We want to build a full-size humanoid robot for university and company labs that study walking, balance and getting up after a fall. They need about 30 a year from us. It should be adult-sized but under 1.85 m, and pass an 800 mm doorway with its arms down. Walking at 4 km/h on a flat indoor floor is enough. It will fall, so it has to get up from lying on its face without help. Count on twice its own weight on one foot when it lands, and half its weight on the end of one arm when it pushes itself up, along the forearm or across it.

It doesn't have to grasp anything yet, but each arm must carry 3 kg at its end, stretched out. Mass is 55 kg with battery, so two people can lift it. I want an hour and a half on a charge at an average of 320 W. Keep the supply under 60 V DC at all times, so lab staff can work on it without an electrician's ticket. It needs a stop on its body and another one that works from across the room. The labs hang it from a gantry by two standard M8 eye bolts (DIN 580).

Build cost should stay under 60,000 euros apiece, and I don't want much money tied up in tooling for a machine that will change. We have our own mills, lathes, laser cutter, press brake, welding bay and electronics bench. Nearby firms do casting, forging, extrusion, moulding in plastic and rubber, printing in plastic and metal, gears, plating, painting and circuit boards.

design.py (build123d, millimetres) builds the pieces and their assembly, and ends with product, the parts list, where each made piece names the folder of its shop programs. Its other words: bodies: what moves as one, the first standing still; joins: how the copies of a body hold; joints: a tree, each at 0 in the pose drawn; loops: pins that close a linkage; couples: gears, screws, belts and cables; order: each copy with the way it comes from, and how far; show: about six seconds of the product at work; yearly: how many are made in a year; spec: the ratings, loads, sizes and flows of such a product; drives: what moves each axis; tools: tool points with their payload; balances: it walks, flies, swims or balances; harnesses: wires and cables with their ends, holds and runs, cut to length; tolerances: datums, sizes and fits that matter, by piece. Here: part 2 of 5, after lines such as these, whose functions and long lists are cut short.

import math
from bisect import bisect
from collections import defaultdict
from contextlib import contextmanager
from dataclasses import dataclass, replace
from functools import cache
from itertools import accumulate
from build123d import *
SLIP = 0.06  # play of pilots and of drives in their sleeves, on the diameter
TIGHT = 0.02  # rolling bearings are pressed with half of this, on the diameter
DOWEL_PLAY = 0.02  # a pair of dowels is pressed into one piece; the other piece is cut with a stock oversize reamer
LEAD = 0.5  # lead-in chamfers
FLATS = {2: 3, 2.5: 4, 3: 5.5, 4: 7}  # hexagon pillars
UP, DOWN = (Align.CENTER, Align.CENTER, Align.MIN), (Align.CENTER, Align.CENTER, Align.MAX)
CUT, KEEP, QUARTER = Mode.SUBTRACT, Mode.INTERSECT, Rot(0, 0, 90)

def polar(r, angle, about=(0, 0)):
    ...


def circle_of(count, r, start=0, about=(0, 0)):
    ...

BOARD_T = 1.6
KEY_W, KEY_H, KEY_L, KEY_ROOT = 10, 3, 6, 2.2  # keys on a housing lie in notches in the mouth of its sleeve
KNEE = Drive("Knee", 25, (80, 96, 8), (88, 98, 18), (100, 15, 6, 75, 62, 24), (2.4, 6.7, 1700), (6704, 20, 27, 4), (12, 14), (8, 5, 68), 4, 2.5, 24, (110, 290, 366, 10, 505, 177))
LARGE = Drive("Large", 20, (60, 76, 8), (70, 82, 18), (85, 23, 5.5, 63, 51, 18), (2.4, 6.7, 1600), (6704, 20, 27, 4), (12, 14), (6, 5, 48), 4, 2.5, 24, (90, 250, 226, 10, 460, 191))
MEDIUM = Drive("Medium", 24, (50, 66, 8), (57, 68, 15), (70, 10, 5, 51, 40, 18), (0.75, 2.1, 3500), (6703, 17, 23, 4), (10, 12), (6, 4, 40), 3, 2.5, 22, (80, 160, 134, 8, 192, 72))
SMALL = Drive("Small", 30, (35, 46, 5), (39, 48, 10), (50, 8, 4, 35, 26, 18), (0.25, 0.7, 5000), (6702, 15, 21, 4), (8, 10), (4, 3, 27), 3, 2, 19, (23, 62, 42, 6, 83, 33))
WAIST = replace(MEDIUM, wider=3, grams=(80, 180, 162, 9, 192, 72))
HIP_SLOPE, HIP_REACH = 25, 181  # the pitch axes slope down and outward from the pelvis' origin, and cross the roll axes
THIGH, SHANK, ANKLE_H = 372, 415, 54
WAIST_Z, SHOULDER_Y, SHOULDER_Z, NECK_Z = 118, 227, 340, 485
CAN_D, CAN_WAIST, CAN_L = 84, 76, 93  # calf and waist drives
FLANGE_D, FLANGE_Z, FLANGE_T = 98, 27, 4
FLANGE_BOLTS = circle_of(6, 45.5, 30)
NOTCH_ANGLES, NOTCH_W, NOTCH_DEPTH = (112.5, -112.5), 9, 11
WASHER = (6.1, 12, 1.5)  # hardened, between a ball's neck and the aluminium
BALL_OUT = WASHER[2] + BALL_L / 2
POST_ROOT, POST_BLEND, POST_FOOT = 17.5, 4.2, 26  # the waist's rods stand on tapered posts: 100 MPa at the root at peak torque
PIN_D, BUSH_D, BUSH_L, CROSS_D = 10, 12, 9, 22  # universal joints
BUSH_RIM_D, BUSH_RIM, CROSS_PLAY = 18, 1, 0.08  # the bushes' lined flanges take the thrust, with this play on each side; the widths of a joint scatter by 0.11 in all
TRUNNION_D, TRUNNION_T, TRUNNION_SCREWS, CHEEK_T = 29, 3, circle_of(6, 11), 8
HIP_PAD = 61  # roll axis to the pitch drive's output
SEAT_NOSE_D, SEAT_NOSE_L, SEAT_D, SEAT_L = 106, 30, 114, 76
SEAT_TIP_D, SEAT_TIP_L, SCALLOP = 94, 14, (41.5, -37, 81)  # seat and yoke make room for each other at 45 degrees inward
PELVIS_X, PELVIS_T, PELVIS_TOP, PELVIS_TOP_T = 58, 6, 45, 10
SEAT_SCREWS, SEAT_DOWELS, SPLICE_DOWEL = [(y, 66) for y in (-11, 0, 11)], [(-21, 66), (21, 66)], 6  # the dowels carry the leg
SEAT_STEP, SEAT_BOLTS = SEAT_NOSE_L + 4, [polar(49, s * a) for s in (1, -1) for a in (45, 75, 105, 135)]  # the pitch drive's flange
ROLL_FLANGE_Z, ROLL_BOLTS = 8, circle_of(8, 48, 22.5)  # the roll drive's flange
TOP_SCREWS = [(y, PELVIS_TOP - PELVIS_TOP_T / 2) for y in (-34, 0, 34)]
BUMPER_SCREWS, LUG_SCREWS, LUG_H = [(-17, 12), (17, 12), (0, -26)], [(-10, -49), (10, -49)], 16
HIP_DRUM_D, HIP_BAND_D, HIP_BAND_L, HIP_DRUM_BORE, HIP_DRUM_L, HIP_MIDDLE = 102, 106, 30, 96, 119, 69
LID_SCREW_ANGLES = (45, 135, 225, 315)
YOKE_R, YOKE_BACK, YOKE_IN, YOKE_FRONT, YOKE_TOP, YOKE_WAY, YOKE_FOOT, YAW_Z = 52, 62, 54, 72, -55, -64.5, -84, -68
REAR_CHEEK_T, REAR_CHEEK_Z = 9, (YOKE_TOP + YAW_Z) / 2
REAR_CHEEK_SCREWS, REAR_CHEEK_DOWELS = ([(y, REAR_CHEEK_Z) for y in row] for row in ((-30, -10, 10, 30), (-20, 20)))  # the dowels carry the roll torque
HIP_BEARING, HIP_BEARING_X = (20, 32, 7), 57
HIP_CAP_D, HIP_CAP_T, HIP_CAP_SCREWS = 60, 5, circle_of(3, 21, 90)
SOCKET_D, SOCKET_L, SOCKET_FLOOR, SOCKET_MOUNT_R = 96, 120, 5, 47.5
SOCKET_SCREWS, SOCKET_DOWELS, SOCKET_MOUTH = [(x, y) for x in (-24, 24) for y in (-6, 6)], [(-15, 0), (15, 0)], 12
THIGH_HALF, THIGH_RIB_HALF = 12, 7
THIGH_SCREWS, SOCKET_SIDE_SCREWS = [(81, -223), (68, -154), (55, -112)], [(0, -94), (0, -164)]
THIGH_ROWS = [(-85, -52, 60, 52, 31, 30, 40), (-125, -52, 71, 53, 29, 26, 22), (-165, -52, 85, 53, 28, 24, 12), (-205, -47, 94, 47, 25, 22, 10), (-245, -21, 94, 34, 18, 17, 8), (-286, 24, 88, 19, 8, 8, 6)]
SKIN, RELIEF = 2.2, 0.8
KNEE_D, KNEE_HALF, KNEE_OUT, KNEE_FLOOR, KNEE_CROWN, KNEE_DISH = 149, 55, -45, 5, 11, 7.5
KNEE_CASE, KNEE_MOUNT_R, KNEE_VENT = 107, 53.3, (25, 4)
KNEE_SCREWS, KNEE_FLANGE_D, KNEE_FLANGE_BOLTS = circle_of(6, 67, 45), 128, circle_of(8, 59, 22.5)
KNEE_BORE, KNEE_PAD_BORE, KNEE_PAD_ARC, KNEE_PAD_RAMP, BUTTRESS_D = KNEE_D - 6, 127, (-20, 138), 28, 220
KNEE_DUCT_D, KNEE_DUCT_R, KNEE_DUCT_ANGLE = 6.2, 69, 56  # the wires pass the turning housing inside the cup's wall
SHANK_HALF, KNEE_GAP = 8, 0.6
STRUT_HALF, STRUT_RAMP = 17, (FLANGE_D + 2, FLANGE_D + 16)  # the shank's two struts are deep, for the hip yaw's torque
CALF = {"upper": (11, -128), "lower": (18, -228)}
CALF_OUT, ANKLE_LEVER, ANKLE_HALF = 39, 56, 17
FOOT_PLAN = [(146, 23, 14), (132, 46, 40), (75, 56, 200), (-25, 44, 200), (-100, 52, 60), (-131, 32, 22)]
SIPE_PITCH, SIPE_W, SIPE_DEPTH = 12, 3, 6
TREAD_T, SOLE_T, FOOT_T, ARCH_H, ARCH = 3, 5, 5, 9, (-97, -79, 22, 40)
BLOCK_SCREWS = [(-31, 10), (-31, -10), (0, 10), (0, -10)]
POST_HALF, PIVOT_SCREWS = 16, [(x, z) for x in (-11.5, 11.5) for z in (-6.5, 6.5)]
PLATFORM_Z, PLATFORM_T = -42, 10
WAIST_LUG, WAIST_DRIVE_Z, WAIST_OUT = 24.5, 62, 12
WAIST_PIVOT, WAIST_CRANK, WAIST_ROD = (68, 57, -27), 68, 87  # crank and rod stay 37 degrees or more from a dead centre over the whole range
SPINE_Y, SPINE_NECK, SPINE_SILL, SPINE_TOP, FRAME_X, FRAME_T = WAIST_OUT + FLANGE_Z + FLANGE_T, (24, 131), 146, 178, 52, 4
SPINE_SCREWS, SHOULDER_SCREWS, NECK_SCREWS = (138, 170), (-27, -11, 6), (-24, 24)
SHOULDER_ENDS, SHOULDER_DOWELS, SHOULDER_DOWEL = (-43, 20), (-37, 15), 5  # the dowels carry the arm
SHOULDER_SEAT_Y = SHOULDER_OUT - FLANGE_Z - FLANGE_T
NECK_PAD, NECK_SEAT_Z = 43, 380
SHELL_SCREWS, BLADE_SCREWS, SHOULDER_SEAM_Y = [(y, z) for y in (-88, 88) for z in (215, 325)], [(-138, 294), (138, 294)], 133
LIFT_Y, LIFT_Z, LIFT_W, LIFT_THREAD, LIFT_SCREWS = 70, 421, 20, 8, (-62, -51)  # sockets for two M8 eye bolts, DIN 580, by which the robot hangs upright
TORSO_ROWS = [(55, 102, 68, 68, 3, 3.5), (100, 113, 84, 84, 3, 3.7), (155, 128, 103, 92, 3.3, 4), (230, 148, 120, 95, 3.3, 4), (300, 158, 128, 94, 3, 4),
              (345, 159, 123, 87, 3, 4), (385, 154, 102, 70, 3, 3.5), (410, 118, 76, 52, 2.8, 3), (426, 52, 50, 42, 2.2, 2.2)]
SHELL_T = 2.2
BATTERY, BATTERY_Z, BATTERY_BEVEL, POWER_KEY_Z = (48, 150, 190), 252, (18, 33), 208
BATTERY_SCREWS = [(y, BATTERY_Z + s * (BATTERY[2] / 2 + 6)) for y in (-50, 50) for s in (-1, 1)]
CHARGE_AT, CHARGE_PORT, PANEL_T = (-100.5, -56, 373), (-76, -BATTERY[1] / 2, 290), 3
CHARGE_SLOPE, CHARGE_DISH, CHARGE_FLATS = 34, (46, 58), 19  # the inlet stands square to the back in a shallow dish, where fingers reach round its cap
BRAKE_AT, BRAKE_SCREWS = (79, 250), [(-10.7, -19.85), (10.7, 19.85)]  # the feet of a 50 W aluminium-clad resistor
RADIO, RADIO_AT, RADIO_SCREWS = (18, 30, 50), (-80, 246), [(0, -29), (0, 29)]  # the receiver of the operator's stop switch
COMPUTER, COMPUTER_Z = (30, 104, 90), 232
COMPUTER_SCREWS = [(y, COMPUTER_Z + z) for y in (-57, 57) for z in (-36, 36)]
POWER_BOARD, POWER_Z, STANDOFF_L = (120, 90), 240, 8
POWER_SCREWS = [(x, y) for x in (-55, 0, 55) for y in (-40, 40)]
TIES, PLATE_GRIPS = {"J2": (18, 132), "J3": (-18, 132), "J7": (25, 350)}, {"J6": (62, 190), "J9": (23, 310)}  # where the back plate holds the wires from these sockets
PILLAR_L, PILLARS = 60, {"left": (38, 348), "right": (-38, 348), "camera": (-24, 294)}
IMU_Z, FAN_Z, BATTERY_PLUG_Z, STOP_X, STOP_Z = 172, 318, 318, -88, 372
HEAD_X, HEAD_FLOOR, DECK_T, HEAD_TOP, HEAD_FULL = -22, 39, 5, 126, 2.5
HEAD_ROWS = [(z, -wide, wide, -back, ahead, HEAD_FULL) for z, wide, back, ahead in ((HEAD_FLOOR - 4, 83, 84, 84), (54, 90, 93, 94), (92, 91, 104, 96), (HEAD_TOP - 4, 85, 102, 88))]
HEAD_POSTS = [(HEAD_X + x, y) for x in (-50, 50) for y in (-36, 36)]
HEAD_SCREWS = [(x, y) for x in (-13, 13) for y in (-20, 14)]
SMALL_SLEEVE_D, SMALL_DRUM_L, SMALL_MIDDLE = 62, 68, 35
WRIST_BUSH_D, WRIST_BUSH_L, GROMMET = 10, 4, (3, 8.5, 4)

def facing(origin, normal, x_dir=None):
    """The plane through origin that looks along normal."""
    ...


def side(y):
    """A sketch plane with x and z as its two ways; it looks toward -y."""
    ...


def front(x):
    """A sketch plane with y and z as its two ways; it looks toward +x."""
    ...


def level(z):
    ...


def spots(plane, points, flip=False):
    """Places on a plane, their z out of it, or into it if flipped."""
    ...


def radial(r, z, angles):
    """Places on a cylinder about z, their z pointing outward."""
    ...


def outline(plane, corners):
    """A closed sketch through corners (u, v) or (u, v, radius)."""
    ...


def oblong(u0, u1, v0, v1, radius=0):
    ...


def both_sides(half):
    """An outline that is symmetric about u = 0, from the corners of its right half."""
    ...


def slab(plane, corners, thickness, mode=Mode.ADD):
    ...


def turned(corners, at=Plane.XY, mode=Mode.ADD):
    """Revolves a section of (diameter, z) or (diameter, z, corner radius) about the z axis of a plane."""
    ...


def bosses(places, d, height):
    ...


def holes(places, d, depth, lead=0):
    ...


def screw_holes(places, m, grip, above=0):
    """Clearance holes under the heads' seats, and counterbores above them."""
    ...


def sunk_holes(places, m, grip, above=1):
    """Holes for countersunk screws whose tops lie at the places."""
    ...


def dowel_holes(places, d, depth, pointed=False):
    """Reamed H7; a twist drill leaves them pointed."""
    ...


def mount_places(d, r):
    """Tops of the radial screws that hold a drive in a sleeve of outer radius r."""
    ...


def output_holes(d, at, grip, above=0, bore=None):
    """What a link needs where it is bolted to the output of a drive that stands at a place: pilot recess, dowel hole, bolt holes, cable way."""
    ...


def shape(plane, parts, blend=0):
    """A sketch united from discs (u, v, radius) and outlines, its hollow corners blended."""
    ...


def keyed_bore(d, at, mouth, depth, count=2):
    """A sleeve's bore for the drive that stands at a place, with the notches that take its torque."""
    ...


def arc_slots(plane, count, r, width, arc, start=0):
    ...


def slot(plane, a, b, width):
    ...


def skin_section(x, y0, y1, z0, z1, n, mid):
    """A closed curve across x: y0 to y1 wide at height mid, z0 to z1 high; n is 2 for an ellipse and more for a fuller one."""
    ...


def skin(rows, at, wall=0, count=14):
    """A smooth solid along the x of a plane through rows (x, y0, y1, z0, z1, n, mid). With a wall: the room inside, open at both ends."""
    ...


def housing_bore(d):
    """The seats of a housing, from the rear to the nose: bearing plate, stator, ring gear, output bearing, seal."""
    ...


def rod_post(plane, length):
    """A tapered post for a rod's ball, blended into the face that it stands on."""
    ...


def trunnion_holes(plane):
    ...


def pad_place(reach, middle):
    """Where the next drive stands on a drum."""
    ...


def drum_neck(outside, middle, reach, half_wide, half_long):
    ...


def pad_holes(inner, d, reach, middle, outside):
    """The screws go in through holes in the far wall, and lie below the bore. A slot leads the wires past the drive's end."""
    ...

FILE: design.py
def lid_places(outside, z):
    return radial(outside / 2 - 0.4, z - 4.5, LID_SCREW_ANGLES)


@cache
def make_drum_lid(outside, bore, journal, stub, hollow):
    """Closes a drum at z = 0; its stub runs in the yoke's far bearing."""
    spigot, seat = bore - SLIP, journal + TIGHT / 2
    with BuildPart() as lid:
        turned([(hollow, 0), (spigot - 10, 0), (spigot - 10, -8), (spigot - 2 * LEAD, -8), (spigot, LEAD - 8), (spigot, 0), (outside, 0), (outside, 2.5), (outside - 1, 3),
                (journal + 2.5, 3), (journal + 2.5, stub[0]), (seat, stub[0]), (seat, stub[1] - LEAD), (seat - 2 * LEAD, stub[1]), (hollow, stub[1])])
        holes(radial(bore / 2, -4.5, LID_SCREW_ANGLES), 3, 6)
        if not hollow:
            holes(spots(level(stub[1]), [(-5, 0), (5, 0)]), 3, stub[1])
    return lid.part


# ---------------------------------------------------------------- pelvis
def hip_axis(s):
    return Vector(0, s * math.cos(math.radians(HIP_SLOPE)), -math.sin(math.radians(HIP_SLOPE)))


def hip_seat_place(s):
    return facing(hip_axis(s) * (HIP_REACH - HIP_PAD), tuple(-hip_axis(s))).location


def pelvis_screws(row=SEAT_SCREWS):
    return [(p.Y, p.Z) for s in (1, -1) for y, z in row for p in [(hip_seat_place(s) * Pos(0, y, z)).position]]


@cache
def make_hip_seat():
    with BuildPart() as seat:
        turned([(0, 2), (SEAT_TIP_D, 2), (SEAT_TIP_D, SEAT_TIP_L), (SEAT_NOSE_D, SEAT_TIP_L), (SEAT_NOSE_D, SEAT_NOSE_L), (SEAT_D, SEAT_NOSE_L), (SEAT_D, SEAT_L), (0, SEAT_L)])
        extrude(shape(level(SEAT_L), [(0, 0, SEAT_D / 2), oblong(-PELVIS_X, PELVIS_X, -27, 27, 2)], 6.5), -20)
        with BuildSketch(level(SEAT_L)) as room:
            Circle(SEAT_D / 2 - 2.5)
            Rectangle(LARGE.case + 5, SEAT_D, mode=KEEP)
            fillet(room.vertices(), 11)
        extrude(amount=SEAT_STEP - SEAT_L, mode=CUT)
        holes([Pos(0, 0, SEAT_STEP)], LARGE.case, SEAT_L, LEAD)
        holes(spots(level(SEAT_NOSE_L), circle_of(12, SEAT_NOSE_D / 2 + 1.5)), 6.5, SEAT_NOSE_L)  # flutes
        holes(spots(level(SEAT_STEP), SEAT_BOLTS), 4, 11)
        for s in (1, -1):
            holes(spots(front(s * PELVIS_X), SEAT_SCREWS, s < 0), 5, 12)
            dowel_holes(spots(front(s * PELVIS_X), SEAT_DOWELS, s < 0), SPLICE_DOWEL, 12)
    return seat.part


@cache
def make_pelvis_plate():
    """Front and back wall, ribbed on the outside."""
    with BuildPart() as plate:
        slab(Plane.XY, both_sides([(58, PELVIS_TOP, 6), (72, 4, 8), (46, -49, 6), (18, -55, 6)]), PELVIS_T)
        for pocket in ([(-22, 30, 4), (22, 30, 4), (0, -14, 4)], *([(s * 30, 30, 4), (s * 54, 30, 4), (s * 50, 6, 4), (s * 28, -42, 4), (s * 4, -42, 4), (s * 4, -20, 4)] for s in (1, -1))):
            slab(level(PELVIS_T), pocket, -4, CUT)
        screw_holes(spots(level(3), pelvis_screws()), 5, 3, 3)
        dowel_holes(spots(level(PELVIS_T), pelvis_screws(SEAT_DOWELS)), SPLICE_DOWEL + DOWEL_PLAY, PELVIS_T)
        screw_holes(spots(level(PELVIS_T), TOP_SCREWS), 5, PELVIS_T)
        holes(spots(level(PELVIS_T), BUMPER_SCREWS + LUG_SCREWS), 4, PELVIS_T)
    return plate.part


@cache
def make_pelvis_top():
    with BuildPart() as top:
        slab(Plane.XY, oblong(-PELVIS_X, PELVIS_X, -51, 51, 10), -PELVIS_TOP_T)
        holes([Pos()], FLANGE_D + 1, WAIST.wider / 2)
        holes([Pos(0, 0, -WAIST.wider / 2)], CAN_D, PELVIS_TOP_T, LEAD)
        holes(spots(Plane.XY, FLANGE_BOLTS), 3, PELVIS_TOP_T)
        for s in (1, -1):
            holes(spots(front(s * PELVIS_X), [(y, -PELVIS_TOP_T / 2) for y, _ in TOP_SCREWS], s < 0), 5, 13)
    return top.part


PELVIS_COVER_SEAT = spots(front(PELVIS_X - 4), BUMPER_SCREWS[2:], True)


@cache
def make_pelvis_cover():
    """Closes the wedge between the hip seats from below, over the drivers."""
    r, slope = SEAT_D / 2, math.radians(HIP_SLOPE)
    rim = [(hip_seat_place(1) * Pos(0, y, SEAT_L + 0.4)).position for y in (-70, 70)]
    low, high = sorted(rim, key=lambda p: p.Z)
    with BuildPart() as cover:
        with BuildSketch(side(0)), Locations((0, (low.Z + high.Z) / 2)):
            Ellipse(r, r * math.cos(slope))
            Ellipse(r - SKIN, r * math.cos(slope) - SKIN, mode=CUT)
        extrude(amount=40, both=True)
        slab(side(40), oblong(-60, 60, -30, 60), 80, CUT)
        slab(side(40), oblong(PELVIS_X - 4, PELVIS_X, -36, -19), 80)
        slab(side(40), oblong(0.4 - PELVIS_X, 4 - PELVIS_X, -36, -30), 80)
        slab(front(-60), both_sides([(high.Y, high.Z), (low.Y, low.Z)]), 120, KEEP)
        screw_holes(PELVIS_COVER_SEAT, 4, 4)
    return cover.part


@cache
def make_pelvis_bumper():
    """The stepped block on the back of the pelvis, on which the robot lies."""
    with BuildPart() as bumper:
        slab(Plane.XY, both_sides([(26, 22, 4), (26, -6, 8), (11, -42, 4)]), 16)
        slab(level(16), oblong(-26, 26, -4, 22, 4), 7)
        screw_holes(spots(level(10), BUMPER_SCREWS), 4, 10, 13)
        slab(level(23), oblong(-9, 9, -14, 16, 4.5), -19, CUT)
    return bumper.part


@cache
def make_hoist_lug():
    with BuildPart() as lug:
        slab(Plane.XY, oblong(-16, 16, -72, -43, 3), LUG_H)
        screw_holes(spots(level(10), LUG_SCREWS), 4, 10, LUG_H - 10)
        holes([facing((0, -72, LUG_H / 2), (0, -1, 0)).location], 6, 14)
    return lug.part


# ---------------------------------------------------------------- hip
@cache
def make_hip_drum():
    with BuildPart() as drum:
        turned([(0, ROLL_FLANGE_Z), (HIP_BAND_D, ROLL_FLANGE_Z), (HIP_BAND_D, HIP_BAND_L), (HIP_DRUM_D, HIP_BAND_L), (HIP_DRUM_D, HIP_DRUM_L), (0, HIP_DRUM_L)])
        extrude(shape(level(HIP_BAND_L), [(0, 0, HIP_DRUM_D / 2), [(-54, -32), (-25, -40), (-25, 40), (-54, 32)]], 11), HIP_MIDDLE + 32 - HIP_BAND_L)
        extrude(shape(Plane(pad_place(HIP_PAD, HIP_MIDDLE)), [(0, 0, 29.5)]), -8)
        holes([Pos(0, 0, HIP_DRUM_L)], HIP_DRUM_BORE, HIP_DRUM_L - 36, LEAD)
        holes(spots(level(ROLL_FLANGE_Z), [(0, 0)], True), LARGE.case, 40, LEAD)
        pad_holes(LARGE, LARGE, HIP_PAD, HIP_MIDDLE, HIP_DRUM_D)
        holes(spots(level(ROLL_FLANGE_Z), ROLL_BOLTS, True), 4, 12)
        sunk_holes(lid_places(HIP_DRUM_D, HIP_DRUM_L), 3, 4)
        sockets = [facing((-43.1, s * 35, HIP_MIDDLE + z), (-8, s * 29, 0), (0, 0, 1)).location for s in (1, -1) for z in (-14, 14)]  # two on each flank of the neck
        holes([p * Pos(0, 0, 1) for p in sockets], 5.5, 3.5)
    return drum.part


@cache
def make_hip_strip():
    """Covers the holes through which the drum is bolted on."""
    r = HIP_DRUM_D / 2 + 0.1
    with BuildPart() as strip:
        for thick, half in ((1, 31), (2, 11)):
            with BuildSketch(level(HIP_BAND_L + 0.3)):
                Circle(r + thick)
                Circle(r, mode=CUT)
                Rectangle(2 * r, 2 * half, align=(Align.MIN, Align.CENTER), mode=KEEP)
            extrude(amount=HIP_DRUM_L - HIP_BAND_L)
        for s in (1, -1):  # slits by which it is prised off
            extrude(slot(front(0), (s * 18, HIP_BAND_L + 5), (s * 27, HIP_BAND_L + 5), 1.5), 2 * r, mode=CUT)
    return strip.part


HIP_YAW_PLACE = facing((0, 0, YAW_Z), (0, 0, -1)).location
HIP_ROLL_PLACE = facing((-HIP_MIDDLE, 0, 0), (1, 0, 0)).location


@cache
def make_hip_yoke(s):
    """The foot sits on the yaw drive and flares into the domed front cheek; its inner side is scalloped."""
    with BuildPart() as yoke:
        turned([(0, YAW_Z), (2 * YOKE_R + 4, YAW_Z), (166, -28, 60), (190, 60), (0, 60)])
        turned([(0, -YOKE_BACK), (0, YOKE_FRONT), (84, YOKE_FRONT, 45), (230, 36), (230, -YOKE_BACK)], Plane.YZ, KEEP)
        extrude(shape(front(0), [(0, 0, YOKE_R), oblong(-YOKE_R, YOKE_R, YOKE_FOOT, 0)]), 90, mode=KEEP)
        slab(side(60), [(-80, YOKE_TOP), (YOKE_IN, YOKE_TOP, 34), (YOKE_IN, 70), (-80, 70)], 120, CUT)
        holes([front(YOKE_IN).location], 2 * YOKE_IN + 1, YOKE_IN)
        slab(level(YAW_Z), [(0, -YOKE_R), (0, YOKE_R), (-22, YOKE_R, 40), (-YOKE_BACK, 37), (-YOKE_BACK, -37), (-22, -YOKE_R, 40)], YOKE_TOP - YAW_Z)
        turned(oblong(SOCKET_D + 1.5, 2 * YOKE_R - 1, YOKE_FOOT, YAW_Z))
        holes(spots(side(-s * YOKE_R), [(0, SCALLOP[1])], s < 0), SCALLOP[2], YOKE_R - SCALLOP[0])
        output_holes(LARGE, HIP_YAW_PLACE, 7, 8)
        holes([front(YOKE_FRONT).location], HIP_BEARING[1] - TIGHT / 2, YOKE_FRONT - HIP_BEARING_X, LEAD)
        holes([front(YOKE_FRONT).location], HIP_BEARING[1] - 3, YOKE_FRONT - YOKE_IN)
        holes(spots(front(YOKE_FRONT), HIP_CAP_SCREWS), 3, 10)
        holes(spots(front(-YOKE_BACK), REAR_CHEEK_SCREWS, True), 5, 15)
        dowel_holes(spots(front(-YOKE_BACK), REAR_CHEEK_DOWELS, True), SPLICE_DOWEL, 13, pointed=True)
        extrude(slot(front(60), (0, 0), (0, -58), 7), 20, mode=CUT)  # wire way down the cheek
        extrude(slot(front(30), (0, -44), (0, -60), 8.5), 50, mode=CUT)
        extrude(slot(level(YOKE_WAY), (0, 0), (36, 0), 8.5), 12.5, mode=CUT)
    return yoke.part


@cache
def make_hip_cheek():
    with BuildPart() as cheek:
        extrude(shape(level(-REAR_CHEEK_T), [(0, 0, 37), oblong(-37, 37, YAW_Z, 0, 4)[:2] + [(37, 0), (-37, 0)]]), REAR_CHEEK_T)
        slab(Plane.XY, oblong(-37, 37, YAW_Z, YOKE_TOP, 4), HIP_MIDDLE - YOKE_BACK)
        output_holes(LARGE, Pos(), 4, REAR_CHEEK_T - 4, 0)  # no wire passes here, so the cheek closes the drive's bore
        screw_holes(spots(level(-4), REAR_CHEEK_SCREWS, True), 5, 12, REAR_CHEEK_T - 4)
        dowel_holes(spots(level(HIP_MIDDLE - YOKE_BACK), REAR_CHEEK_DOWELS), SPLICE_DOWEL + DOWEL_PLAY, REAR_CHEEK_T + HIP_MIDDLE - YOKE_BACK)
        extrude(slot(level(-REAR_CHEEK_T), (-21, -43), (21, -43), 16), 6, mode=CUT)
    return cheek.part


@cache
def make_hip_cap():
    with BuildPart() as cap:
        turned([(0, 0), (HIP_CAP_D, 0), (HIP_CAP_D, 2.6), (HIP_CAP_D - 8, HIP_CAP_T), (0, HIP_CAP_T)])
        extrude(shape(Plane.XY, [(0, 0, HIP_CAP_D / 2), both_sides([(10, -20), (10, -46, 2), (3.5, -46, 2), (3.5, -31, 3.2)])], 5.5), 2)  # a forked tongue edges the wire way
        holes([Pos(0, 0, 3.5)], 34, 3.5)
        screw_holes(spots(level(2), HIP_CAP_SCREWS), 3, 2, 3)
    return cap.part


# ---------------------------------------------------------------- thigh
@cache
def make_thigh_socket():
    """Holds the yaw drive; its floor is bolted to the thigh frame, and the plugs are reached through its windows."""
    floor = SOCKET_L - SOCKET_FLOOR
    with BuildPart() as socket:
        turned([(0, floor), (66, floor), (LARGE.case, floor - 16), (LARGE.case, SOCKET_MOUTH), (SOCKET_D, SOCKET_MOUTH), (SOCKET_D, floor - 14), (70, SOCKET_L), (0, SOCKET_L)])
        keyed_bore(LARGE, Pos(), SOCKET_MOUTH, KEY_L, 4)
        for s in (1, -1):
            slab(side(60), oblong(s * 6, s * 28, 42, floor - 5, 8.5), 120, CUT)
            holes([HIP_YAW_PLACE.inverse() * p for p in spots(side(s * SOCKET_D / 2), SOCKET_SIDE_SCREWS, s > 0)], 3, 5)
        sunk_holes(mount_places(LARGE, SOCKET_MOUNT_R), LARGE.mount, 5)
        screw_holes(spots(level(floor), SOCKET_SCREWS, True), 5, SOCKET_FLOOR)
        dowel_holes(spots(level(SOCKET_L), SOCKET_DOWELS), SPLICE_DOWEL + DOWEL_PLAY, SOCKET_FLOOR)
    return socket.part


def knee_place(s):
    return facing((0, s * KNEE_OUT, 0), (0, s, 0)).location


@cache
def make_thigh_frame(s):
    """A truss that ends in the inner half of the knee drum, a cup on the knee's output."""
    if s < 0:
        return mirror(make_thigh_frame(1), Plane.XZ)
    top, knee = YAW_Z - SOCKET_L, Pos(0, 0, -THIGH)
    cup = Plane(knee * knee_place(1))
    lip, flank, rim = (-y - KNEE_OUT for y in (KNEE_HALF, THIGH_HALF, SHANK_HALF + KNEE_GAP))
    truss = [(-34, top), (50, top, 4.5), (50, -106, 4), (60, -106, 4), (80, -172, 40), (87, -215, 80), (84, -277, 200), (73, -THIGH), (-10.5, -310), (-10.5, -268, 60), (-28, -200, 10)]
    with BuildPart() as frame:
        extrude(shape(side(THIGH_HALF), [(0, -THIGH, KNEE_D / 2), truss], 8.5), THIGH_HALF + KNEE_HALF)
        turned([(0, -KNEE_FLOOR), (KNEE_D - 4, -KNEE_FLOOR), (KNEE_D - 4, lip), (KNEE_D + 2, lip), (BUTTRESS_D, flank, 20), (2 * THIGH, flank), (2 * THIGH, 70), (0, 70)], cup, KEEP)
        for y in (THIGH_HALF, -THIGH_RIB_HALF):
            slab(side(y), [(44, -100), (44, top + 2), (76, -246, 9), (95, -254), (95, -100)], THIGH_HALF - THIGH_RIB_HALF, CUT)
        for window in ([(66, -268, 6), (63, -321, 6.5), (32, -294, 30), (2, -290, 6.5), (1, -258, 8), (30, -232, 5)], [(22, -226, 4.5), (-6, -250, 4.5), (-19, -201, 4.5)], [(6, -204, 4.5), (46, -204, 4.5), (66, -252, 4.5)]):
            slab(side(THIGH_HALF), window, THIGH_HALF + KNEE_HALF, CUT)
        holes([cup.offset(rim + 30).location], KNEE_D + 5, 30)
        with BuildSketch(side(KNEE_OUT).shift_origin((0, KNEE_OUT, -THIGH))):
            with BuildLine():
                ends = [polar(KNEE_BORE / 2, a) for a in KNEE_PAD_ARC]
                crest = [polar(KNEE_PAD_BORE / 2, a + s * KNEE_PAD_RAMP) for a, s in zip(KNEE_PAD_ARC, (1, -1))]
                ThreePointArc(ends[0], (0, -KNEE_BORE / 2), ends[1])
                ThreePointArc(crest[0], (0, KNEE_PAD_BORE / 2), crest[1])
                for end, top_end, radius in zip(ends, crest, (-KNEE_BORE / 3, KNEE_BORE / 3)):
                    RadiusArc(end, top_end, radius)
            make_face()
        extrude(amount=-rim - 1, mode=CUT)
        output_holes(KNEE, knee * knee_place(1), KNEE_FLOOR)
        extrude(arc_slots(Plane(knee * side(KNEE_OUT).location), 6, 55, 16, 30, 15), KNEE_FLOOR, mode=CUT)
        holes([knee * p for p in spots(side(KNEE_OUT - KNEE_FLOOR), KNEE_SCREWS)], 4, 9)
        mouth, duct, inside = (polar(r, KNEE_DUCT_ANGLE, (0, -THIGH)) for r in (95, KNEE_DUCT_R, 58))
        extrude(slot(side(THIGH_HALF), mouth, inside, 8.5), THIGH_HALF + 22, mode=CUT)
        holes(spots(side(-KNEE_HALF), [duct]), KNEE_DUCT_D, KNEE_HALF)
        extrude(slot(side(KNEE_OUT + 1), polar(KNEE_DUCT_R - 1, KNEE_DUCT_ANGLE, (0, -THIGH)), inside, 8.5), KNEE_FLOOR + 2, mode=CUT)
        slab(side(KNEE_VENT[1] - KNEE_HALF), oblong(-KNEE_VENT[0] / 2, KNEE_VENT[0] / 2, 60 - THIGH, 90 - THIGH), KNEE_VENT[1], CUT)  # a vent, open to the rim
        holes(spots(level(top), SOCKET_SCREWS), 5, 13)
        dowel_holes(spots(level(top), SOCKET_DOWELS), SPLICE_DOWEL, 11, pointed=True)
        holes(spots(side(-THIGH_RIB_HALF), THIGH_SCREWS), 3, 2 * THIGH_RIB_HALF)
    return frame.part


def thigh_cover_seats(s):
    return spots(side(s * (THIGH_RIB_HALF + 2)), THIGH_SCREWS, s > 0) + spots(side(s * (SOCKET_D / 2 + 2)), SOCKET_SIDE_SCREWS, s > 0)


def thigh_skin(inset):
    sections = []
    for z, back, ahead, half, fore, aft, r in THIGH_ROWS:
        x0, x1, y, less = back + inset, ahead - inset, half - inset, 0.6 * inset
        corners = [(x1, y - fore + less), (x1 - fore + less, y), (x0 + aft - less, y), (x0, y - aft + less)]
        sections.append(outline(level(z), [(u, v, r - inset) for u, v in corners] + [(u, -v, r - inset) for u, v in corners[::-1]]).wire())
    return Solid.make_loft(sections)


@cache
def make_thigh_cover(s):
    """The half on the left or on the right of either thigh: a flat flank between bevels, a sunk panel under a sunk band, and a sunk triangle."""
    if s > 0:
        return mirror(make_thigh_cover(-1), Plane.XZ)
    top = THIGH_ROWS[0][0]
    hem = [(110, -280), (76, -280, 5), (62, -255, 40), (26, -218, 60), (-6, -196, 8), (-28, -208, 8), (-60, -164)]
    with BuildPart() as room:
        add(thigh_skin(SKIN))
        slab(side(5), [(x, z + 1.4 * SKIN, *r) for x, z, *r in hem] + [(-60, top - SKIN), (110, top - SKIN)], 80, KEEP)
        holes([p * Pos(0, 0, 58) for p in thigh_cover_seats(-1)], 9.4, 60)
    with BuildPart() as relief:
        slab(front(50), both_sides([(19, top - 8, 9), (16, -170, 200), (7, -236, 5)]), 60)
        slab(side(0), oblong(28, 80, top - 12, top - 4, 3.5), 60)
        slab(side(-20), [(56, -100, 2), (57, -124, 2), (26, -101, 2)], 40)
        add(thigh_skin(RELIEF), mode=CUT)
    with BuildPart() as cover:
        add(thigh_skin(0))
        slab(side(-0.2), hem + [(-60, -70), (110, -70)], 70, KEEP)
        add(room.part, mode=CUT)
        add(relief.part, mode=CUT)
        holes([Pos(0, 0, top + 1)], SOCKET_D + 1, SKIN + 2)
        slab(side(0), [(-36, -186), (49, -186), (75, -244), (88, -250), (85.5, -290), (-36, -290)], THIGH_HALF + 0.3, CUT)
        slab(side(0), oblong(50, 61, -270, -238), THIGH_HALF + 8, CUT)  # the knee's wires leave here
        screw_holes(thigh_cover_seats(-1), 3, 2, 50)
    return cover.part


# ---------------------------------------------------------------- knee and shank
KNEE_FLANGE_Z = SHANK_HALF - KNEE_OUT


@cache
def make_knee_housing():
    d, outside = KNEE, KNEE_CASE - SLIP
    with BuildPart() as housing:
        turned([*housing_bore(d), (outside - 2 * LEAD, 1), (outside, 1 + LEAD), (outside, KNEE_FLANGE_Z), (KNEE_FLANGE_D, KNEE_FLANGE_Z), (KNEE_FLANGE_D, KNEE_FLANGE_Z + FLANGE_T),
                (outside, KNEE_FLANGE_Z + FLANGE_T), (outside, d.z_board)])
        screw_holes(spots(level(KNEE_FLANGE_Z + FLANGE_T), KNEE_FLANGE_BOLTS), 4, FLANGE_T)
        sunk_holes(mount_places(d, KNEE_MOUNT_R), d.mount, 5)
    return housing.part


@cache
def make_knee_drum():
    """The outer half of the knee, a thin shroud between shank and cover. The calf's wires leave by the notch."""
    length = KNEE_HALF - SHANK_HALF
    with BuildPart() as drum:
        turned(oblong(KNEE_D - 4, KNEE_D, 0, length))
        slab(level(length), oblong(60, 90, -NOTCH_W / 2, NOTCH_W / 2), -8, CUT)
        for angle in (55, -55):  # vents
            slab(level(length).rotated((0, 0, angle)), oblong(60, 90, -KNEE_VENT[0] / 2, KNEE_VENT[0] / 2), -KNEE_VENT[1], CUT)
    return drum.part


@cache
def make_knee_cover():
    spigot, wall = KNEE_D - 4 - 0.1, 1.5
    with BuildPart() as cover:
        turned([(0, KNEE_DISH), (86, KNEE_DISH, 6), (103, KNEE_CROWN + 0.5, 5), (128, KNEE_CROWN - 2.5, 50), (KNEE_D, 2.5, 2), (KNEE_D, 0), (spigot, 0), (spigot, -1.5), (spigot - 1, -2),
                (126, -2), (120, KNEE_DISH - wall), (0, KNEE_DISH - wall)])
        screw_holes(spots(level(1), KNEE_SCREWS), 4, 3, 10)
    return cover.part


@cache
def make_shank():
    fork = ANKLE_HALF + CROSS_PLAY
    with BuildPart() as shank:
        web = [(-34, -50), (-24, -128), (-14, -228), (-7, -300, 200), (-12, -372), (-15, -SHANK), (15, -SHANK), (16, -372), (28, -305, 200), (50, -228), (46, -128), (48, -50)]
        extrude(shape(Plane.XZ, [(0, 0, KNEE_D / 2), *((*c, FLANGE_D / 2 + 0.5) for c in CALF.values()), (0, -SHANK, 15), web], 8), 40, both=True)
        slab(front(-90), both_sides([(STRUT_HALF, KNEE_D), (STRUT_HALF, -372, 10), (fork + CHEEK_T, -385, 10), (fork + CHEEK_T, -440), (fork, -440), (fork, -389, 7)]), 180, KEEP)
        for s in (1, -1):
            face = facing((CALF["lower"][0], s * SHANK_HALF, CALF["lower"][1]), (0, s, 0))
            turned([(0, 0), (STRUT_RAMP[0] + 3, 0, 3.2), (STRUT_RAMP[1], STRUT_HALF - SHANK_HALF), (0, STRUT_HALF - SHANK_HALF)], face, CUT)
            slab(side(s * SHANK_HALF), oblong(-90, 90, CALF["lower"][1], KNEE_D), -s * STRUT_HALF, CUT)
        slab(side(STRUT_HALF), [(-2, -286, 5), (26, -286, 5), (21, -306, 100), (12, -358, 5), (-4, -351, 5)], 2 * STRUT_HALF, CUT)
        slab(side(40), oblong(0.8 - KNEE_D / 2, KNEE_D / 2 - 0.8, -SHANK - 20, KNEE_D), 80, KEEP)  # two flats for the vises
        holes(spots(side(-SHANK_HALF), KNEE_FLANGE_BOLTS + KNEE_SCREWS), 4, 2 * SHANK_HALF)
        holes(spots(side(SHANK_HALF), [(0, 0)], True), KNEE_CASE, 2 * SHANK_HALF, LEAD)
        holes(spots(side(-SHANK_HALF), [(0, 0)]), KNEE_CASE + 1, 4, LEAD)  # relief: the seat is cut from the other side alone
        for a in (15, 75, 135, 195):
            extrude(arc_slots(side(SHANK_HALF), 1, 67, 8, 40, a), 2 * SHANK_HALF, mode=CUT)
        holes(spots(side(-SHANK_HALF), [(x + u, z + v) for x, z in CALF.values() for u, v in FLANGE_BOLTS]), 3, 2 * SHANK_HALF)
        for s in (1, -1):
            holes(spots(side(s * SHANK_HALF), CALF.values(), s > 0), CAN_D, SHANK_HALF, LEAD)
            trunnion_holes(facing((0, s * (fork + CHEEK_T), -SHANK), (0, s, 0)))
    return shank.part


# ---------------------------------------------------------------- foot
def foot_plan(z):
    return outline(level(z), FOOT_PLAN + [(x, -y, r) for x, y, r in FOOT_PLAN[::-1]])


def arch(z):
    """The foot plate's line from heel to toe, raised under the ankle."""
    return [(-150, z), (ARCH[0], z, 12), (ARCH[1], z + ARCH_H, 12), (ARCH[2], z + ARCH_H, 12), (ARCH[3], z, 12), (160, z)]


SOLE_TOP = TREAD_T + SOLE_T - ANKLE_H
ARCH_TOP = SOLE_TOP + ARCH_H + FOOT_T


@cache
def make_foot_plate():
    with BuildPart() as plate:
        slab(side(60), arch(SOLE_TOP) + arch(SOLE_TOP + FOOT_T)[::-1], 120)
        extrude(foot_plan(-ANKLE_H), ANKLE_H, mode=KEEP)
        sunk_holes(spots(level(ARCH_TOP - FOOT_T), BLOCK_SCREWS, True), 5, FOOT_T)
    return plate.part


@cache
def make_sole():
    with BuildPart() as sole:
        slab(side(60), arch(SOLE_TOP) + [(160, -ANKLE_H), (-150, -ANKLE_H)], 120)
        extrude(foot_plan(TREAD_T - ANKLE_H), ANKLE_H, mode=KEEP)
    return sole.part


@cache
def make_tread():
    with BuildPart() as tread:
        with BuildSketch():
            add(foot_plan(0))
            with Locations((8, 0)), GridLocations(SIPE_PITCH, 0, 21, 1):
                Rectangle(SIPE_W, 120, mode=CUT)  # sipes along both edges
            add(outline(Plane.XY, [(x, s * (y - SIPE_DEPTH), r / 2) for s in (1, -1) for x, y, r in [(130, *FOOT_PLAN[1][1:]), *FOOT_PLAN[2:-1], (-118, 40, 10)][::s]]))
        extrude(amount=TREAD_T)
    return tread.part


def roll_lugs(inner, floor, s):
    r = CROSS_D / 2 - 1
    for x in (inner, -inner - CHEEK_T):
        extrude(shape(front(x), [(0, 0, r), oblong(-r, r, floor, 0)]), CHEEK_T)
    holes(spots(front(s * (inner + CHEEK_T)), [(0, 0)], s < 0), PIN_D, 2 * (inner + CHEEK_T), LEAD)
    holes([Pos(s * (inner + CHEEK_T / 2), 0, r)], 4, r)


@cache
def make_ankle_block():
    with BuildPart() as block:
        slab(level(ARCH_TOP), oblong(-75, 19.5, -18, 18, 3), 7)
        slab(side(POST_HALF), [(-ANKLE_LEVER - 17, ARCH_TOP), (-ANKLE_LEVER + 17, ARCH_TOP), (-ANKLE_LEVER + 17, 17, 11), (-ANKLE_LEVER - 17, 17, 11)], 2 * POST_HALF)
        roll_lugs(CROSS_D / 2 + CROSS_PLAY, ARCH_TOP, 1)
        holes(spots(level(ARCH_TOP + 7), BLOCK_SCREWS), 5, 7)
        holes(spots(side(-POST_HALF), [(x - ANKLE_LEVER, z) for x, z in PIVOT_SCREWS]), 3, 2 * POST_HALF)
        holes(spots(side(-POST_HALF), [(-ANKLE_LEVER, 0)]), 16, 2 * POST_HALF)
    return block.part


@cache
def make_rod_pivot():
    reach = CALF_OUT - 2 * BALL_OUT - POST_HALF
    with BuildPart() as pivot:
        turned([(6, -6), (15, -6), (16 - SLIP, LEAD - 6), (16 - SLIP, 0), (33, 0), (33, 2), (17, 2), (WASHER[1], reach), (6, reach)])
        screw_holes(spots(level(2), PIVOT_SCREWS), 3, 2)
    return pivot.part


# ---------------------------------------------------------------- waist and torso frame
WAIST_YAW_PLACE = facing((0, 0, PLATFORM_Z), (0, 0, -1)).location

@cache
def make_waist_platform():
    x, y, z = WAIST_PIVOT
    half, r = y - BALL_OUT, POST_FOOT / 2
    with BuildPart() as platform:
        extrude(shape(level(PLATFORM_Z), [(0, 0, 29), oblong(-WAIST_LUG - CROSS_PLAY - CHEEK_T, 0, -10, 10), oblong(0, x + r, -20, 20)], 3.5), PLATFORM_T)
        extrude(shape(Plane.XZ, [(x, z, r), oblong(x - r, x + r, PLATFORM_Z, z)]), 20, both=True)
        for s in (1, -1):
            rod_post(facing((x, s * 20, z), (0, s, 0)), half - 20)
        roll_lugs(WAIST_LUG + CROSS_PLAY, PLATFORM_Z, -1)
        output_holes(MEDIUM, WAIST_YAW_PLACE, 5.5, 4.5, 18)
        for s in (1, -1):
            holes([facing((x, s * half, z), (0, s, 0)).location], 6, 16)
    return platform.part


def drive_seat(at, thickness):
    """Bore and tapped holes for a flanged drive, from the face at a place."""
    holes([at], CAN_D, thickness, LEAD)
    holes([at * Pos(*p) for p in FLANGE_BOLTS], 3, thickness)


@cache
def make_spine_plate():
    """Carries a waist drive, and ends below in the pitch pivot. The crank's post swings up into its neck."""
    with BuildPart() as plate:
        body = both_sides([(FRAME_X, SPINE_TOP), (FRAME_X, SPINE_NECK[1]), SPINE_NECK, (SPINE_NECK[0], WAIST_DRIVE_Z), (15, 20), (15, 0)])
        extrude(shape(Plane.XY, [(0, 0, 15), (0, WAIST_DRIVE_Z, FLANGE_D / 2 + 0.5), body], 8), CHEEK_T)
        drive_seat(Pos(0, WAIST_DRIVE_Z, 0) * Rot(180, 0, 90), CHEEK_T)
        trunnion_holes(level(CHEEK_T))
        slab(Plane.XY, oblong(-34, 34, SPINE_SILL, SPINE_TOP - 8, 8), CHEEK_T, CUT)
        for s in (1, -1):
            holes(spots(front(s * FRAME_X), [(z, CHEEK_T / 2) for z in SPINE_SCREWS], s < 0), 4, 12)
    return plate.part


@cache
def make_shoulder_seat():
    with BuildPart() as seat:
        extrude(shape(Plane.XY, [(0, 0, FLANGE_D / 2 + 0.5), oblong(-FRAME_X, FRAME_X, *SHOULDER_ENDS)], 8), -CHEEK_T)
        drive_seat(Pos(), CHEEK_T)
        for s in (1, -1):
            holes(spots(front(s * FRAME_X), [(z, -CHEEK_T / 2) for z in SHOULDER_SCREWS], s < 0), 4, 8)
            dowel_holes(spots(front(s * FRAME_X), [(z, -CHEEK_T / 2) for z in SHOULDER_DOWELS], s < 0), SHOULDER_DOWEL, 8.5, pointed=True)
    return seat.part


@cache
def make_lifting_bar():
    """Spans the frame beside the neck; its post ends flush with the shoulder"""
    low, high, half = LIFT_SCREWS[0] - 5, LIFT_SCREWS[1] + 5, LIFT_W / 2
    with BuildPart() as bar:
        slab(side(7), both_sides([(FRAME_X, low), (FRAME_X, high), (half, high, 8), (half, 0)]), 14)
        holes([Pos()], LIFT_THREAD, 18)
        for s in (1, -1):
            holes(spots(front(s * FRAME_X), [(0, z) for z in LIFT_SCREWS], s < 0), 4, 10)
    return bar.part


def frame_screws():
    half = [(SPINE_Y + CHEEK_T / 2, z) for z in SPINE_SCREWS] + [(SHOULDER_SEAT_Y - CHEEK_T / 2, SHOULDER_Z + z) for z in SHOULDER_SCREWS] + [(LIFT_Y, LIFT_Z + z) for z in LIFT_SCREWS]
    return both_sides(half) + [(y, NECK_SEAT_Z + CHEEK_T / 2) for y in NECK_SCREWS]


FRAME_DOWELS = both_sides([(SHOULDER_SEAT_Y - CHEEK_T / 2, SHOULDER_Z + z) for z in SHOULDER_DOWELS])
IMU_SCREWS = [(-19, IMU_Z), (19, IMU_Z)]
FAN_SCREWS = [(y, FAN_Z + z) for y in (-20, 20) for z in (-20, 20)]


@cache
def make_frame_plate(back):
    """Front and back wall of the torso's box frame"""
    with BuildPart() as plate:
        slab(Plane.XY, both_sides([(56, 116 if back else SPINE_NECK[1], 5), (62, 170, 20), (98, 205, 10), (98, 270, 20), *((SHOULDER_SEAT_Y + 4, SHOULDER_Z + z, 6) for z in SHOULDER_ENDS), (36, NECK_SEAT_Z + 10, 6)]), FRAME_T)
        top = level(FRAME_T)
        sunk_holes(spots(top, frame_screws()), 4, FRAME_T)
        holes(spots(top, SHELL_SCREWS), 4, FRAME_T)
        for s in (1, -1):
            slab(Plane.XY, oblong(s * 34, s * 78, 296, 342, 6), FRAME_T, CUT)
            if not back:  # the back plate carries the stop receiver here, and takes the brake resistor's heat
                slab(Plane.XY, oblong(s * 66, s * 88, 228, 284, 6), FRAME_T, CUT)
        if back:
            for y, z in BLADE_SCREWS:
                extrude(slot(Plane.XY, (0.88 * y, z + 16), (y, z), 11), FRAME_T)
            holes(spots(top, BLADE_SCREWS + [(-BRAKE_AT[0] - y, BRAKE_AT[1] + z) for y, z in BRAKE_SCREWS] + [(-RADIO_AT[0], RADIO_AT[1] + z) for _, z in RADIO_SCREWS]), 3, FRAME_T)
            slab(Plane.XY, oblong(-44, 44, 204, 276, 8), FRAME_T, CUT)
            holes(spots(top, BATTERY_SCREWS + [(-y, z) for y, z in PILLARS.values()]), 4, FRAME_T)
            for y, z in ((beside - y, z) for y, z in TIES.values() for beside in (4, -4)):  # bridges for cable ties
                extrude(slot(Plane.XY, (y, z - 2), (y, z + 2), 3.4), FRAME_T, mode=CUT)
            holes(spots(top, IMU_SCREWS + [(x, POWER_Z + y) for x, y in POWER_SCREWS]), 3, FRAME_T)
            slab(Plane.XY, oblong(-16, 16, BATTERY_PLUG_Z - 16, STOP_Z + 6, 6), FRAME_T, CUT)
        else:
            slab(Plane.XY, oblong(-46, 46, 186, 272, 8), FRAME_T, CUT)
            slab(Plane.XY, oblong(-34, 34, SPINE_SILL, 174, 8), FRAME_T, CUT)
            holes(spots(top, COMPUTER_SCREWS + FAN_SCREWS), 3, FRAME_T)
            holes(spots(top, [(0, FAN_Z)]), 47, FRAME_T)
        dowel_holes(spots(top, FRAME_DOWELS), SHOULDER_DOWEL, FRAME_T)
    return plate.part


STOP_PLACE = facing((STOP_X, 0, STOP_Z), (-1, 0, 0)).location
CHARGE_PLACE = Pos(CHARGE_AT) * Rot(0, CHARGE_SLOPE - 90, 0) * QUARTER
BLADE_SEATS = spots(front(-FRAME_X - FRAME_T - 18), BLADE_SCREWS, True)


def shell_seats(s):
    return spots(front(s * (FRAME_X + FRAME_T + 4)), SHELL_SCREWS, s < 0)


@cache
def make_torso_shell(s):
    """The chest for s = 1, the back for s = -1."""
    along = Plane((0, 0, 0), x_dir=(0, 0, 1), z_dir=(1, 0, 0))
    rows = [(z, -half, half, -back, chest, full[s > 0]) for z, half, back, chest, *full in TORSO_ROWS]
    ceiling = rows[-1][0] - SHELL_T
    with BuildPart() as room:
        add(skin([*rows[:-1], (ceiling + 0.5, *rows[-1][1:])], along, SHELL_T, 22))
        slab(level(ceiling), oblong(-90, 90, -90, 90), 2 * SHELL_T, CUT)  # the wall keeps its thickness up to the neck's rim
        holes([STOP_PLACE * Pos(0, 0, 50)], 50, 53)
        holes([p * Pos(0, 0, 76) for p in shell_seats(s)], 13, 80)
        if s < 0:
            holes([CHARGE_PLACE * Pos(0, 0, 20)], CHARGE_DISH[1] + 1, 20 + PANEL_T)
            holes([p * Pos(0, 0, 40) for p in BLADE_SEATS], 10, 58)
    with BuildPart() as seams:
        for y in (SHOULDER_SEAM_Y, 1 - SHOULDER_SEAM_Y):
            slab(side(y), oblong(-150, 150, 240, 420), 1)
        add(skin(rows, along, RELIEF, 22), mode=CUT)
    with BuildPart() as shell:
        add(skin(rows, along, count=22))
        slab(front(s * 0.2), oblong(-200, 200, 0, 500), s * 150, KEEP)
        add(room.part, mode=CUT)
        add(seams.part, mode=CUT)
        holes(spots(level(LIFT_Z + 20), [(0, LIFT_Y), (0, -LIFT_Y)]), LIFT_W + 6, 35)
        slab(side(200), [(-130, 40), (-130, 72), (-84, 76, 20), (-52, 114, 60), (-8, 140, 40), (38, 122, 40), (56, 92, 40), (58, 60, 6), (120, 62), (120, 40)], 400, CUT)  # arch over the waist drives
        holes(spots(side(-200), [(0, SHOULDER_Z)]), 108, 400)
        extrude(Face(along * skin_section(rows[-1][0], -50, 50, -48, 40, 2.2, 0)), 10, both=True, mode=CUT)  # neck
        gills = ([(-110, 283, 1.5), (-97, 322, 1.5), (-91, 298, 1.5)], [(-101, 264, 1.5), (-89, 286, 1.5), (-82, 274, 1.5)], [(-46, 266, 2), (-4, 268, 2), (-4, 280, 2), (-30, 280, 2)]) if s < 0 else \
            ([(34, 156, 1.5), (54, 124, 1.5), (56, 156, 1.5)], [(4, 268, 2), (14, 268, 2), (26, 280, 2), (4, 280, 2)], [(5, 160, 2), (14, 156, 2), (16, 200, 2), (5, 200, 2)])
        for gill in gills:
            for y in (200, -80):
                slab(side(y), gill, 120, CUT)
        for k in range(5):  # air slots over the fan and behind the battery's lower end
            z, half = (FAN_Z + 14 - 7 * k, 40 - 4 * k) if s > 0 else (190 - 7 * k, 40)
            extrude(slot(front(s * 70), (-half, z), (half, z), 3), s * 60, mode=CUT)
        if s < 0:
            holes(spots(front(-130), [(0, POWER_KEY_Z)], True), 20, 40)  # a finger reaches the pack's power key
            holes([STOP_PLACE * Pos(0, 0, 50)], 45, 50)
            holes([STOP_PLACE], 22.3, 4)  # 22 mm control device, IEC 60947-5-1
            turned([(0, 0), (CHARGE_DISH[0], 0, 4), (CHARGE_DISH[1], 10), (0, 10)], Plane(CHARGE_PLACE), CUT)
            with BuildSketch(Plane(CHARGE_PLACE)):  # GX20 panel socket; two flats keep it from turning
                Circle(10.1)
                Rectangle(CHARGE_FLATS + 0.2, 21, mode=KEEP)
            extrude(amount=-PANEL_T - 1, mode=CUT)
            screw_holes(BLADE_SEATS, 3, 18, 40)
        else:
            slab(front(45), oblong(-74, 74, 40, 94, 10), 55, CUT)  # room for the waist's cranks and rods
        screw_holes(shell_seats(s), 4, 4, 80)
    return shell.part


# ---------------------------------------------------------------- bought units in the torso
@cache
def make_battery():
    deep, wide, high = BATTERY
    with BuildPart() as battery:
        slab(Plane.XY, oblong(-wide / 2, wide / 2, -high / 2, high / 2, 4), deep)
        chamfer(battery.edges().group_by(Axis.Z)[-1], 2)
        slab(front(-wide / 2), [(-high / 2, deep - BATTERY_BEVEL[0]), (BATTERY_BEVEL[1] - high / 2, deep), (-high / 2, deep)], wide, CUT)
        for y, _ in BATTERY_SCREWS[::2]:
            slab(Plane.XY, oblong(y - 10, y + 10, -high / 2 - 12, high / 2 + 12, 5), 4)
        bosses([Pos(0, POWER_KEY_Z - BATTERY_Z, deep)], 16, 8)
        screw_holes(spots(level(4), [(y, z - BATTERY_Z) for y, z in BATTERY_SCREWS]), 4, 4)
    return battery.part


@cache
def make_computer():
    deep, wide, high = COMPUTER
    with BuildPart() as computer:
        slab(Plane.XY, oblong(-wide / 2, wide / 2, -high / 2, high / 2, 4), deep - 8)
        slab(Plane.XY, oblong(-wide / 2 - 10, wide / 2 + 10, 4 - high / 2, high / 2 - 4, 3), 3)
        with Locations((0, 0, deep - 8)), GridLocations(8, 0, 12, 1):
            Box(2, high - 6, 8, align=UP)
        screw_holes(spots(level(3), [(y, z - COMPUTER_Z) for y, z in COMPUTER_SCREWS]), 3, 3)
    return computer.part


@cache
def make_inertial_unit():
    with BuildPart() as unit:
        slab(Plane.XY, oblong(-14, 14, -12, 12, 2), 12)
        slab(Plane.XY, oblong(-23, 23, -6, 6, 3), 3)
        screw_holes(spots(level(3), [(y, 0) for y, _ in IMU_SCREWS]), 3, 3)
    return unit.part


@cache
def make_fan():
    with BuildPart() as fan:
        slab(Plane.XY, oblong(-25, 25, -25, 25, 4), 10)
        holes([Pos(0, 0, 10)], 47, 10)
        Cylinder(12, 9, align=UP)
        with Locations((0, 0, 5)), PolarLocations(17.5, 7):
            Box(13, 11, 0.8, rotation=(35, 0, 0))
        screw_holes(spots(level(10), [(y, z - FAN_Z) for y, z in FAN_SCREWS]), 3, 10)
    return fan.part


@cache
def make_stop_button():
    with BuildPart() as button:
        turned([(0, -22), (21, -22), (21, -14), (22, -14), (22, 0), (29, 0), (29, 10), (20, 10), (20, 17), (38, 17), (38, 28, 7), (0, 28)])
    return button.part


@cache
def make_charge_socket():
    """Its flange lies behind the panel, on z = 0."""
    with BuildPart() as socket:
        turned([(0, -8.5), (20, -8.5), (20, -2.5), (24, -2.5), (24, 0), (20, 0), (20, 13), (17, 13), (17, 2), (0, 2)])
        bosses(spots(level(2), [(-5.5, 0), (5.5, 0)]), 2.5, 8)
        for s in (1, -1):
            slab(Plane.XY, oblong(s * CHARGE_FLATS / 2, s * 11, -6, 6), 13, CUT)
    return socket.part


@cache
def make_charge_nut():
    with BuildPart() as nut:
        with BuildSketch():
            RegularPolygon(11.5, 6, major_radius=False)
            Circle(10, mode=CUT)
        extrude(amount=2)
    return nut.part


@cache
def make_charge_cap():
    with BuildPart() as cap:
        turned([(20, 0), (25, 0), (25, 13, 3), (0, 13), (0, 7.5), (20, 7.5)])
        holes(spots(level(13), circle_of(12, 13.5, 15)), 3.4, 13)  # flutes
    return cap.part


@cache
def make_brake_resistor():
    with BuildPart() as resistor:
        slab(side(25), both_sides([(7.5, 0), (7.5, 16, 3)]), 50)
        for x, y in BRAKE_SCREWS:
            slab(Plane.XY, oblong(0, 1.35 * x, y - 5.15, y + 5.15), 2.5)
        screw_holes(spots(level(2.5), BRAKE_SCREWS), 3, 2.5)
    return resistor.part


@cache
def make_stop_receiver():
    deep, wide, high = RADIO
    with BuildPart() as receiver:
        slab(Plane.XY, oblong(-wide / 2, wide / 2, -high / 2, high / 2, 3), deep)
        extrude(slot(Plane.XY, *RADIO_SCREWS, 9), 2.5)
        screw_holes(spots(level(2.5), RADIO_SCREWS), 3, 2.5)
    return receiver.part


@cache
def make_standoff(m, length, stud):
    with BuildPart() as standoff:
        with BuildSketch():
            RegularPolygon(FLATS[m] / 2, 6, major_radius=False)
        extrude(amount=length)
        Cylinder(m / 2, stud, align=DOWN)
        holes([Pos(0, 0, length)], m, min(6, length - 1.5))
    return standoff.part


@cache
def make_power_board():
    with BuildPart() as board:
        slab(Plane.XY, oblong(-POWER_BOARD[0] / 2, POWER_BOARD[0] / 2, -POWER_BOARD[1] / 2, POWER_BOARD[1] / 2, 3), BOARD_T)
        holes(spots(level(BOARD_T), POWER_SCREWS), 3.2, BOARD_T)
    return board.part


# ---------------------------------------------------------------- neck and head
@cache
def make_neck_seat():
    floor = NECK_Z - NECK_PAD - NECK_SEAT_Z
    with BuildPart() as seat:
        slab(level(floor), oblong(-FRAME_X, FRAME_X, -33, 33, 3), -CHEEK_T)
        bosses([Pos(0, 0, 2)], SMALL_SLEEVE_D, floor - 2)
        keyed_bore(SMALL, QUARTER, 2, floor)
        sunk_holes(mount_places(SMALL, SMALL_SLEEVE_D / 2), SMALL.mount, 5)
        for s in (1, -1):
            holes(spots(front(s * FRAME_X), [(y, floor - CHEEK_T / 2) for y in NECK_SCREWS], s < 0), 4, 12)
            extrude(slot(level(floor), (s * 41, -11), (s * 41, 11), 12), -CHEEK_T, mode=CUT)
    return seat.part


def small_drum_holes():
    keyed_bore(SMALL, QUARTER, 1, SMALL_DRUM_L)
    sunk_holes(mount_places(SMALL, SMALL_SLEEVE_D / 2), SMALL.mount, 5)
    holes(spots(level(SMALL_DRUM_L), SMALL_LID_SCREWS), 2, 7)


SMALL_LID_T, SMALL_LID_SCREWS = 2.5, circle_of(3, (SMALL_SLEEVE_D + SMALL.case) / 4)


@cache
def make_neck_drum():
    with BuildPart() as drum:
        bosses([Pos(0, 0, 1)], SMALL_SLEEVE_D, SMALL_DRUM_L - 1)
        drum_neck(SMALL_SLEEVE_D, SMALL_MIDDLE + 4, NECK_PAD, 17, 23)
        small_drum_holes()
        pad_holes(SMALL, SMALL, NECK_PAD, SMALL_MIDDLE, SMALL_SLEEVE_D)
    return drum.part


@cache
def make_small_lid():
    with BuildPart() as lid:
        turned([(10, 5), (SMALL.case - 10, 5), (SMALL.case - 4, 2), (SMALL.case - 4, 0), (SMALL_SLEEVE_D, 0), (SMALL_SLEEVE_D, SMALL_LID_T), (SMALL.case - 1, SMALL_LID_T), (SMALL.case - 1, 3), (SMALL.case - 8, 6.5), (10, 6.5)])
        screw_holes(spots(level(SMALL_LID_T), SMALL_LID_SCREWS), 2, SMALL_LID_T)
    return lid.part


@cache
def make_lid_grommet():
    with BuildPart() as grommet:
        turned([(GROMMET[0], 4, 0.5), (13, 4), (13, 5), (10, 5), (10, 6.5), (13, 6.5), (13, 8, 1), (GROMMET[0], 8, 1)])
    return grommet.part


NECK_PITCH_PLACE = facing((0, SMALL_MIDDLE, 0), (0, -1, 0)).location


@cache
def make_head_bracket():
    with BuildPart() as bracket:
        extrude(shape(side(SMALL_MIDDLE + 5), [(0, 0, 20), oblong(-20, 20, 0, HEAD_FLOOR)]), 5)
        slab(level(HEAD_FLOOR), oblong(-20, 20, -27, SMALL_MIDDLE), -4)
        output_holes(SMALL, NECK_PITCH_PLACE, 5)
        holes(spots(level(HEAD_FLOOR), HEAD_SCREWS), 3, 4)
    return bracket.part


HEAD_ALONG = Plane((HEAD_X, 0, 0), x_dir=(0, 0, 1), z_dir=(1, 0, 0))
CAMERA_X, CAMERA_Z, CAMERA_SCREWS, COAX_BRIDGE_Y = HEAD_X + 62, 80, (-22, 22), -30


def head_plan(row, inset, z):
    return Face(HEAD_ALONG * skin_section(z, row[1] + inset, row[2] - inset, row[3] + inset, row[4] - inset, row[5], 0))


@cache
def make_head_ring():
    """The open frame round the head, with a scoop over each ear, a step at the back and a window for the camera."""
    ear = [(HEAD_X - 50, 58, 4), (HEAD_X + 26, 56, 6), (HEAD_X + 28, 84, 6), (HEAD_X - 26, 96, 8)]
    with BuildPart() as room:
        add(skin([(HEAD_FLOOR + 8, -83, 83, -85, 85, HEAD_FULL), *((x, a + 3, b - 3, c + 3, e - 3, n) for x, a, b, c, e, n in HEAD_ROWS[1:3]), (HEAD_TOP - 3, -81, 81, -98, 84, HEAD_FULL)], HEAD_ALONG, count=8))
        for y in (100, -68):
            slab(side(y), oblong(HEAD_X - 52, HEAD_X + 31, 53, 98), 32, CUT)
        slab(front(HEAD_X - 110), oblong(-72, 72, 64, 108), 38, CUT)
    with BuildPart() as surrounds:
        slab(side(100), [(HEAD_X - 60, 52, 5), (HEAD_X + 32, 50, 10), (HEAD_X + 35, 89, 10), (HEAD_X - 29, 103, 12)], 200)
        add(skin(HEAD_ROWS, HEAD_ALONG, 1.2, 8), mode=CUT)
    with BuildPart() as ring:
        add(skin(HEAD_ROWS, HEAD_ALONG, count=8))
        add(surrounds.part, mode=CUT)
        extrude(head_plan(HEAD_ROWS[0], 7, HEAD_FLOOR - 10), 10 + DECK_T, mode=CUT)
        extrude(head_plan(HEAD_ROWS[0], 11, HEAD_FLOOR), 12, mode=CUT)
        add(room.part, mode=CUT)
        for y in (100, -71):
            slab(side(y), ear, 29, CUT)
        slab(side(80), [(HEAD_X - 110, 66), (HEAD_X - 75, 72, 6), (HEAD_X - 75, 100, 6), (HEAD_X - 110, 106)], 160, CUT)
        slab(front(CAMERA_X), oblong(-47, 47, CAMERA_Z - 14, CAMERA_Z + 14, 13), 50, CUT)
    return ring.part


@cache
def make_head_floor():
    with BuildPart() as floor:
        extrude(head_plan(HEAD_ROWS[0], 7.3, HEAD_FLOOR), DECK_T)
        slab(level(HEAD_FLOOR), oblong(CAMERA_X - 4, CAMERA_X, -30, 30), CAMERA_Z + 8 - HEAD_FLOOR)
        bridge = front(-2).shift_origin((-2, COAX_BRIDGE_Y, HEAD_FLOOR + DECK_T))
        slab(bridge, both_sides([(2.5, 2), (2.5, 0), (5, 0), (5, 4, 1)]), 4)  # for the coax's tie
        screw_holes(spots(level(HEAD_FLOOR + DECK_T), HEAD_SCREWS + HEAD_POSTS), 3, DECK_T)
        screw_holes(spots(front(CAMERA_X), [(y, CAMERA_Z) for y in CAMERA_SCREWS]), 3, 4)
        holes([facing((CAMERA_X, 0, CAMERA_Z - 4), (1, 0, 0)).location], 16, 4)
        holes([Pos(0, -SMALL_MIDDLE - 17, HEAD_FLOOR + DECK_T)], 12, DECK_T)
    return floor.part


@cache
def make_head_crown():
    rim = HEAD_ROWS[-1]
    with BuildPart() as crown:
        add(skin([(rim[0] + rise, rim[1] + inset, rim[2] - inset, rim[3] + inset, rim[4] - inset, HEAD_FULL) for rise, inset in ((0, 0.5), (4, 2.5), (7, 8))], HEAD_ALONG, count=4))
        extrude(head_plan(rim, 10, rim[0] - 1), 5.5, mode=CUT)
        bosses(spots(level(HEAD_FLOOR + DECK_T), HEAD_POSTS), 10, rim[0] + 5 - HEAD_FLOOR - DECK_T)
        holes(spots(level(HEAD_FLOOR + DECK_T), HEAD_POSTS, True), 4, 7)
    return crown.part
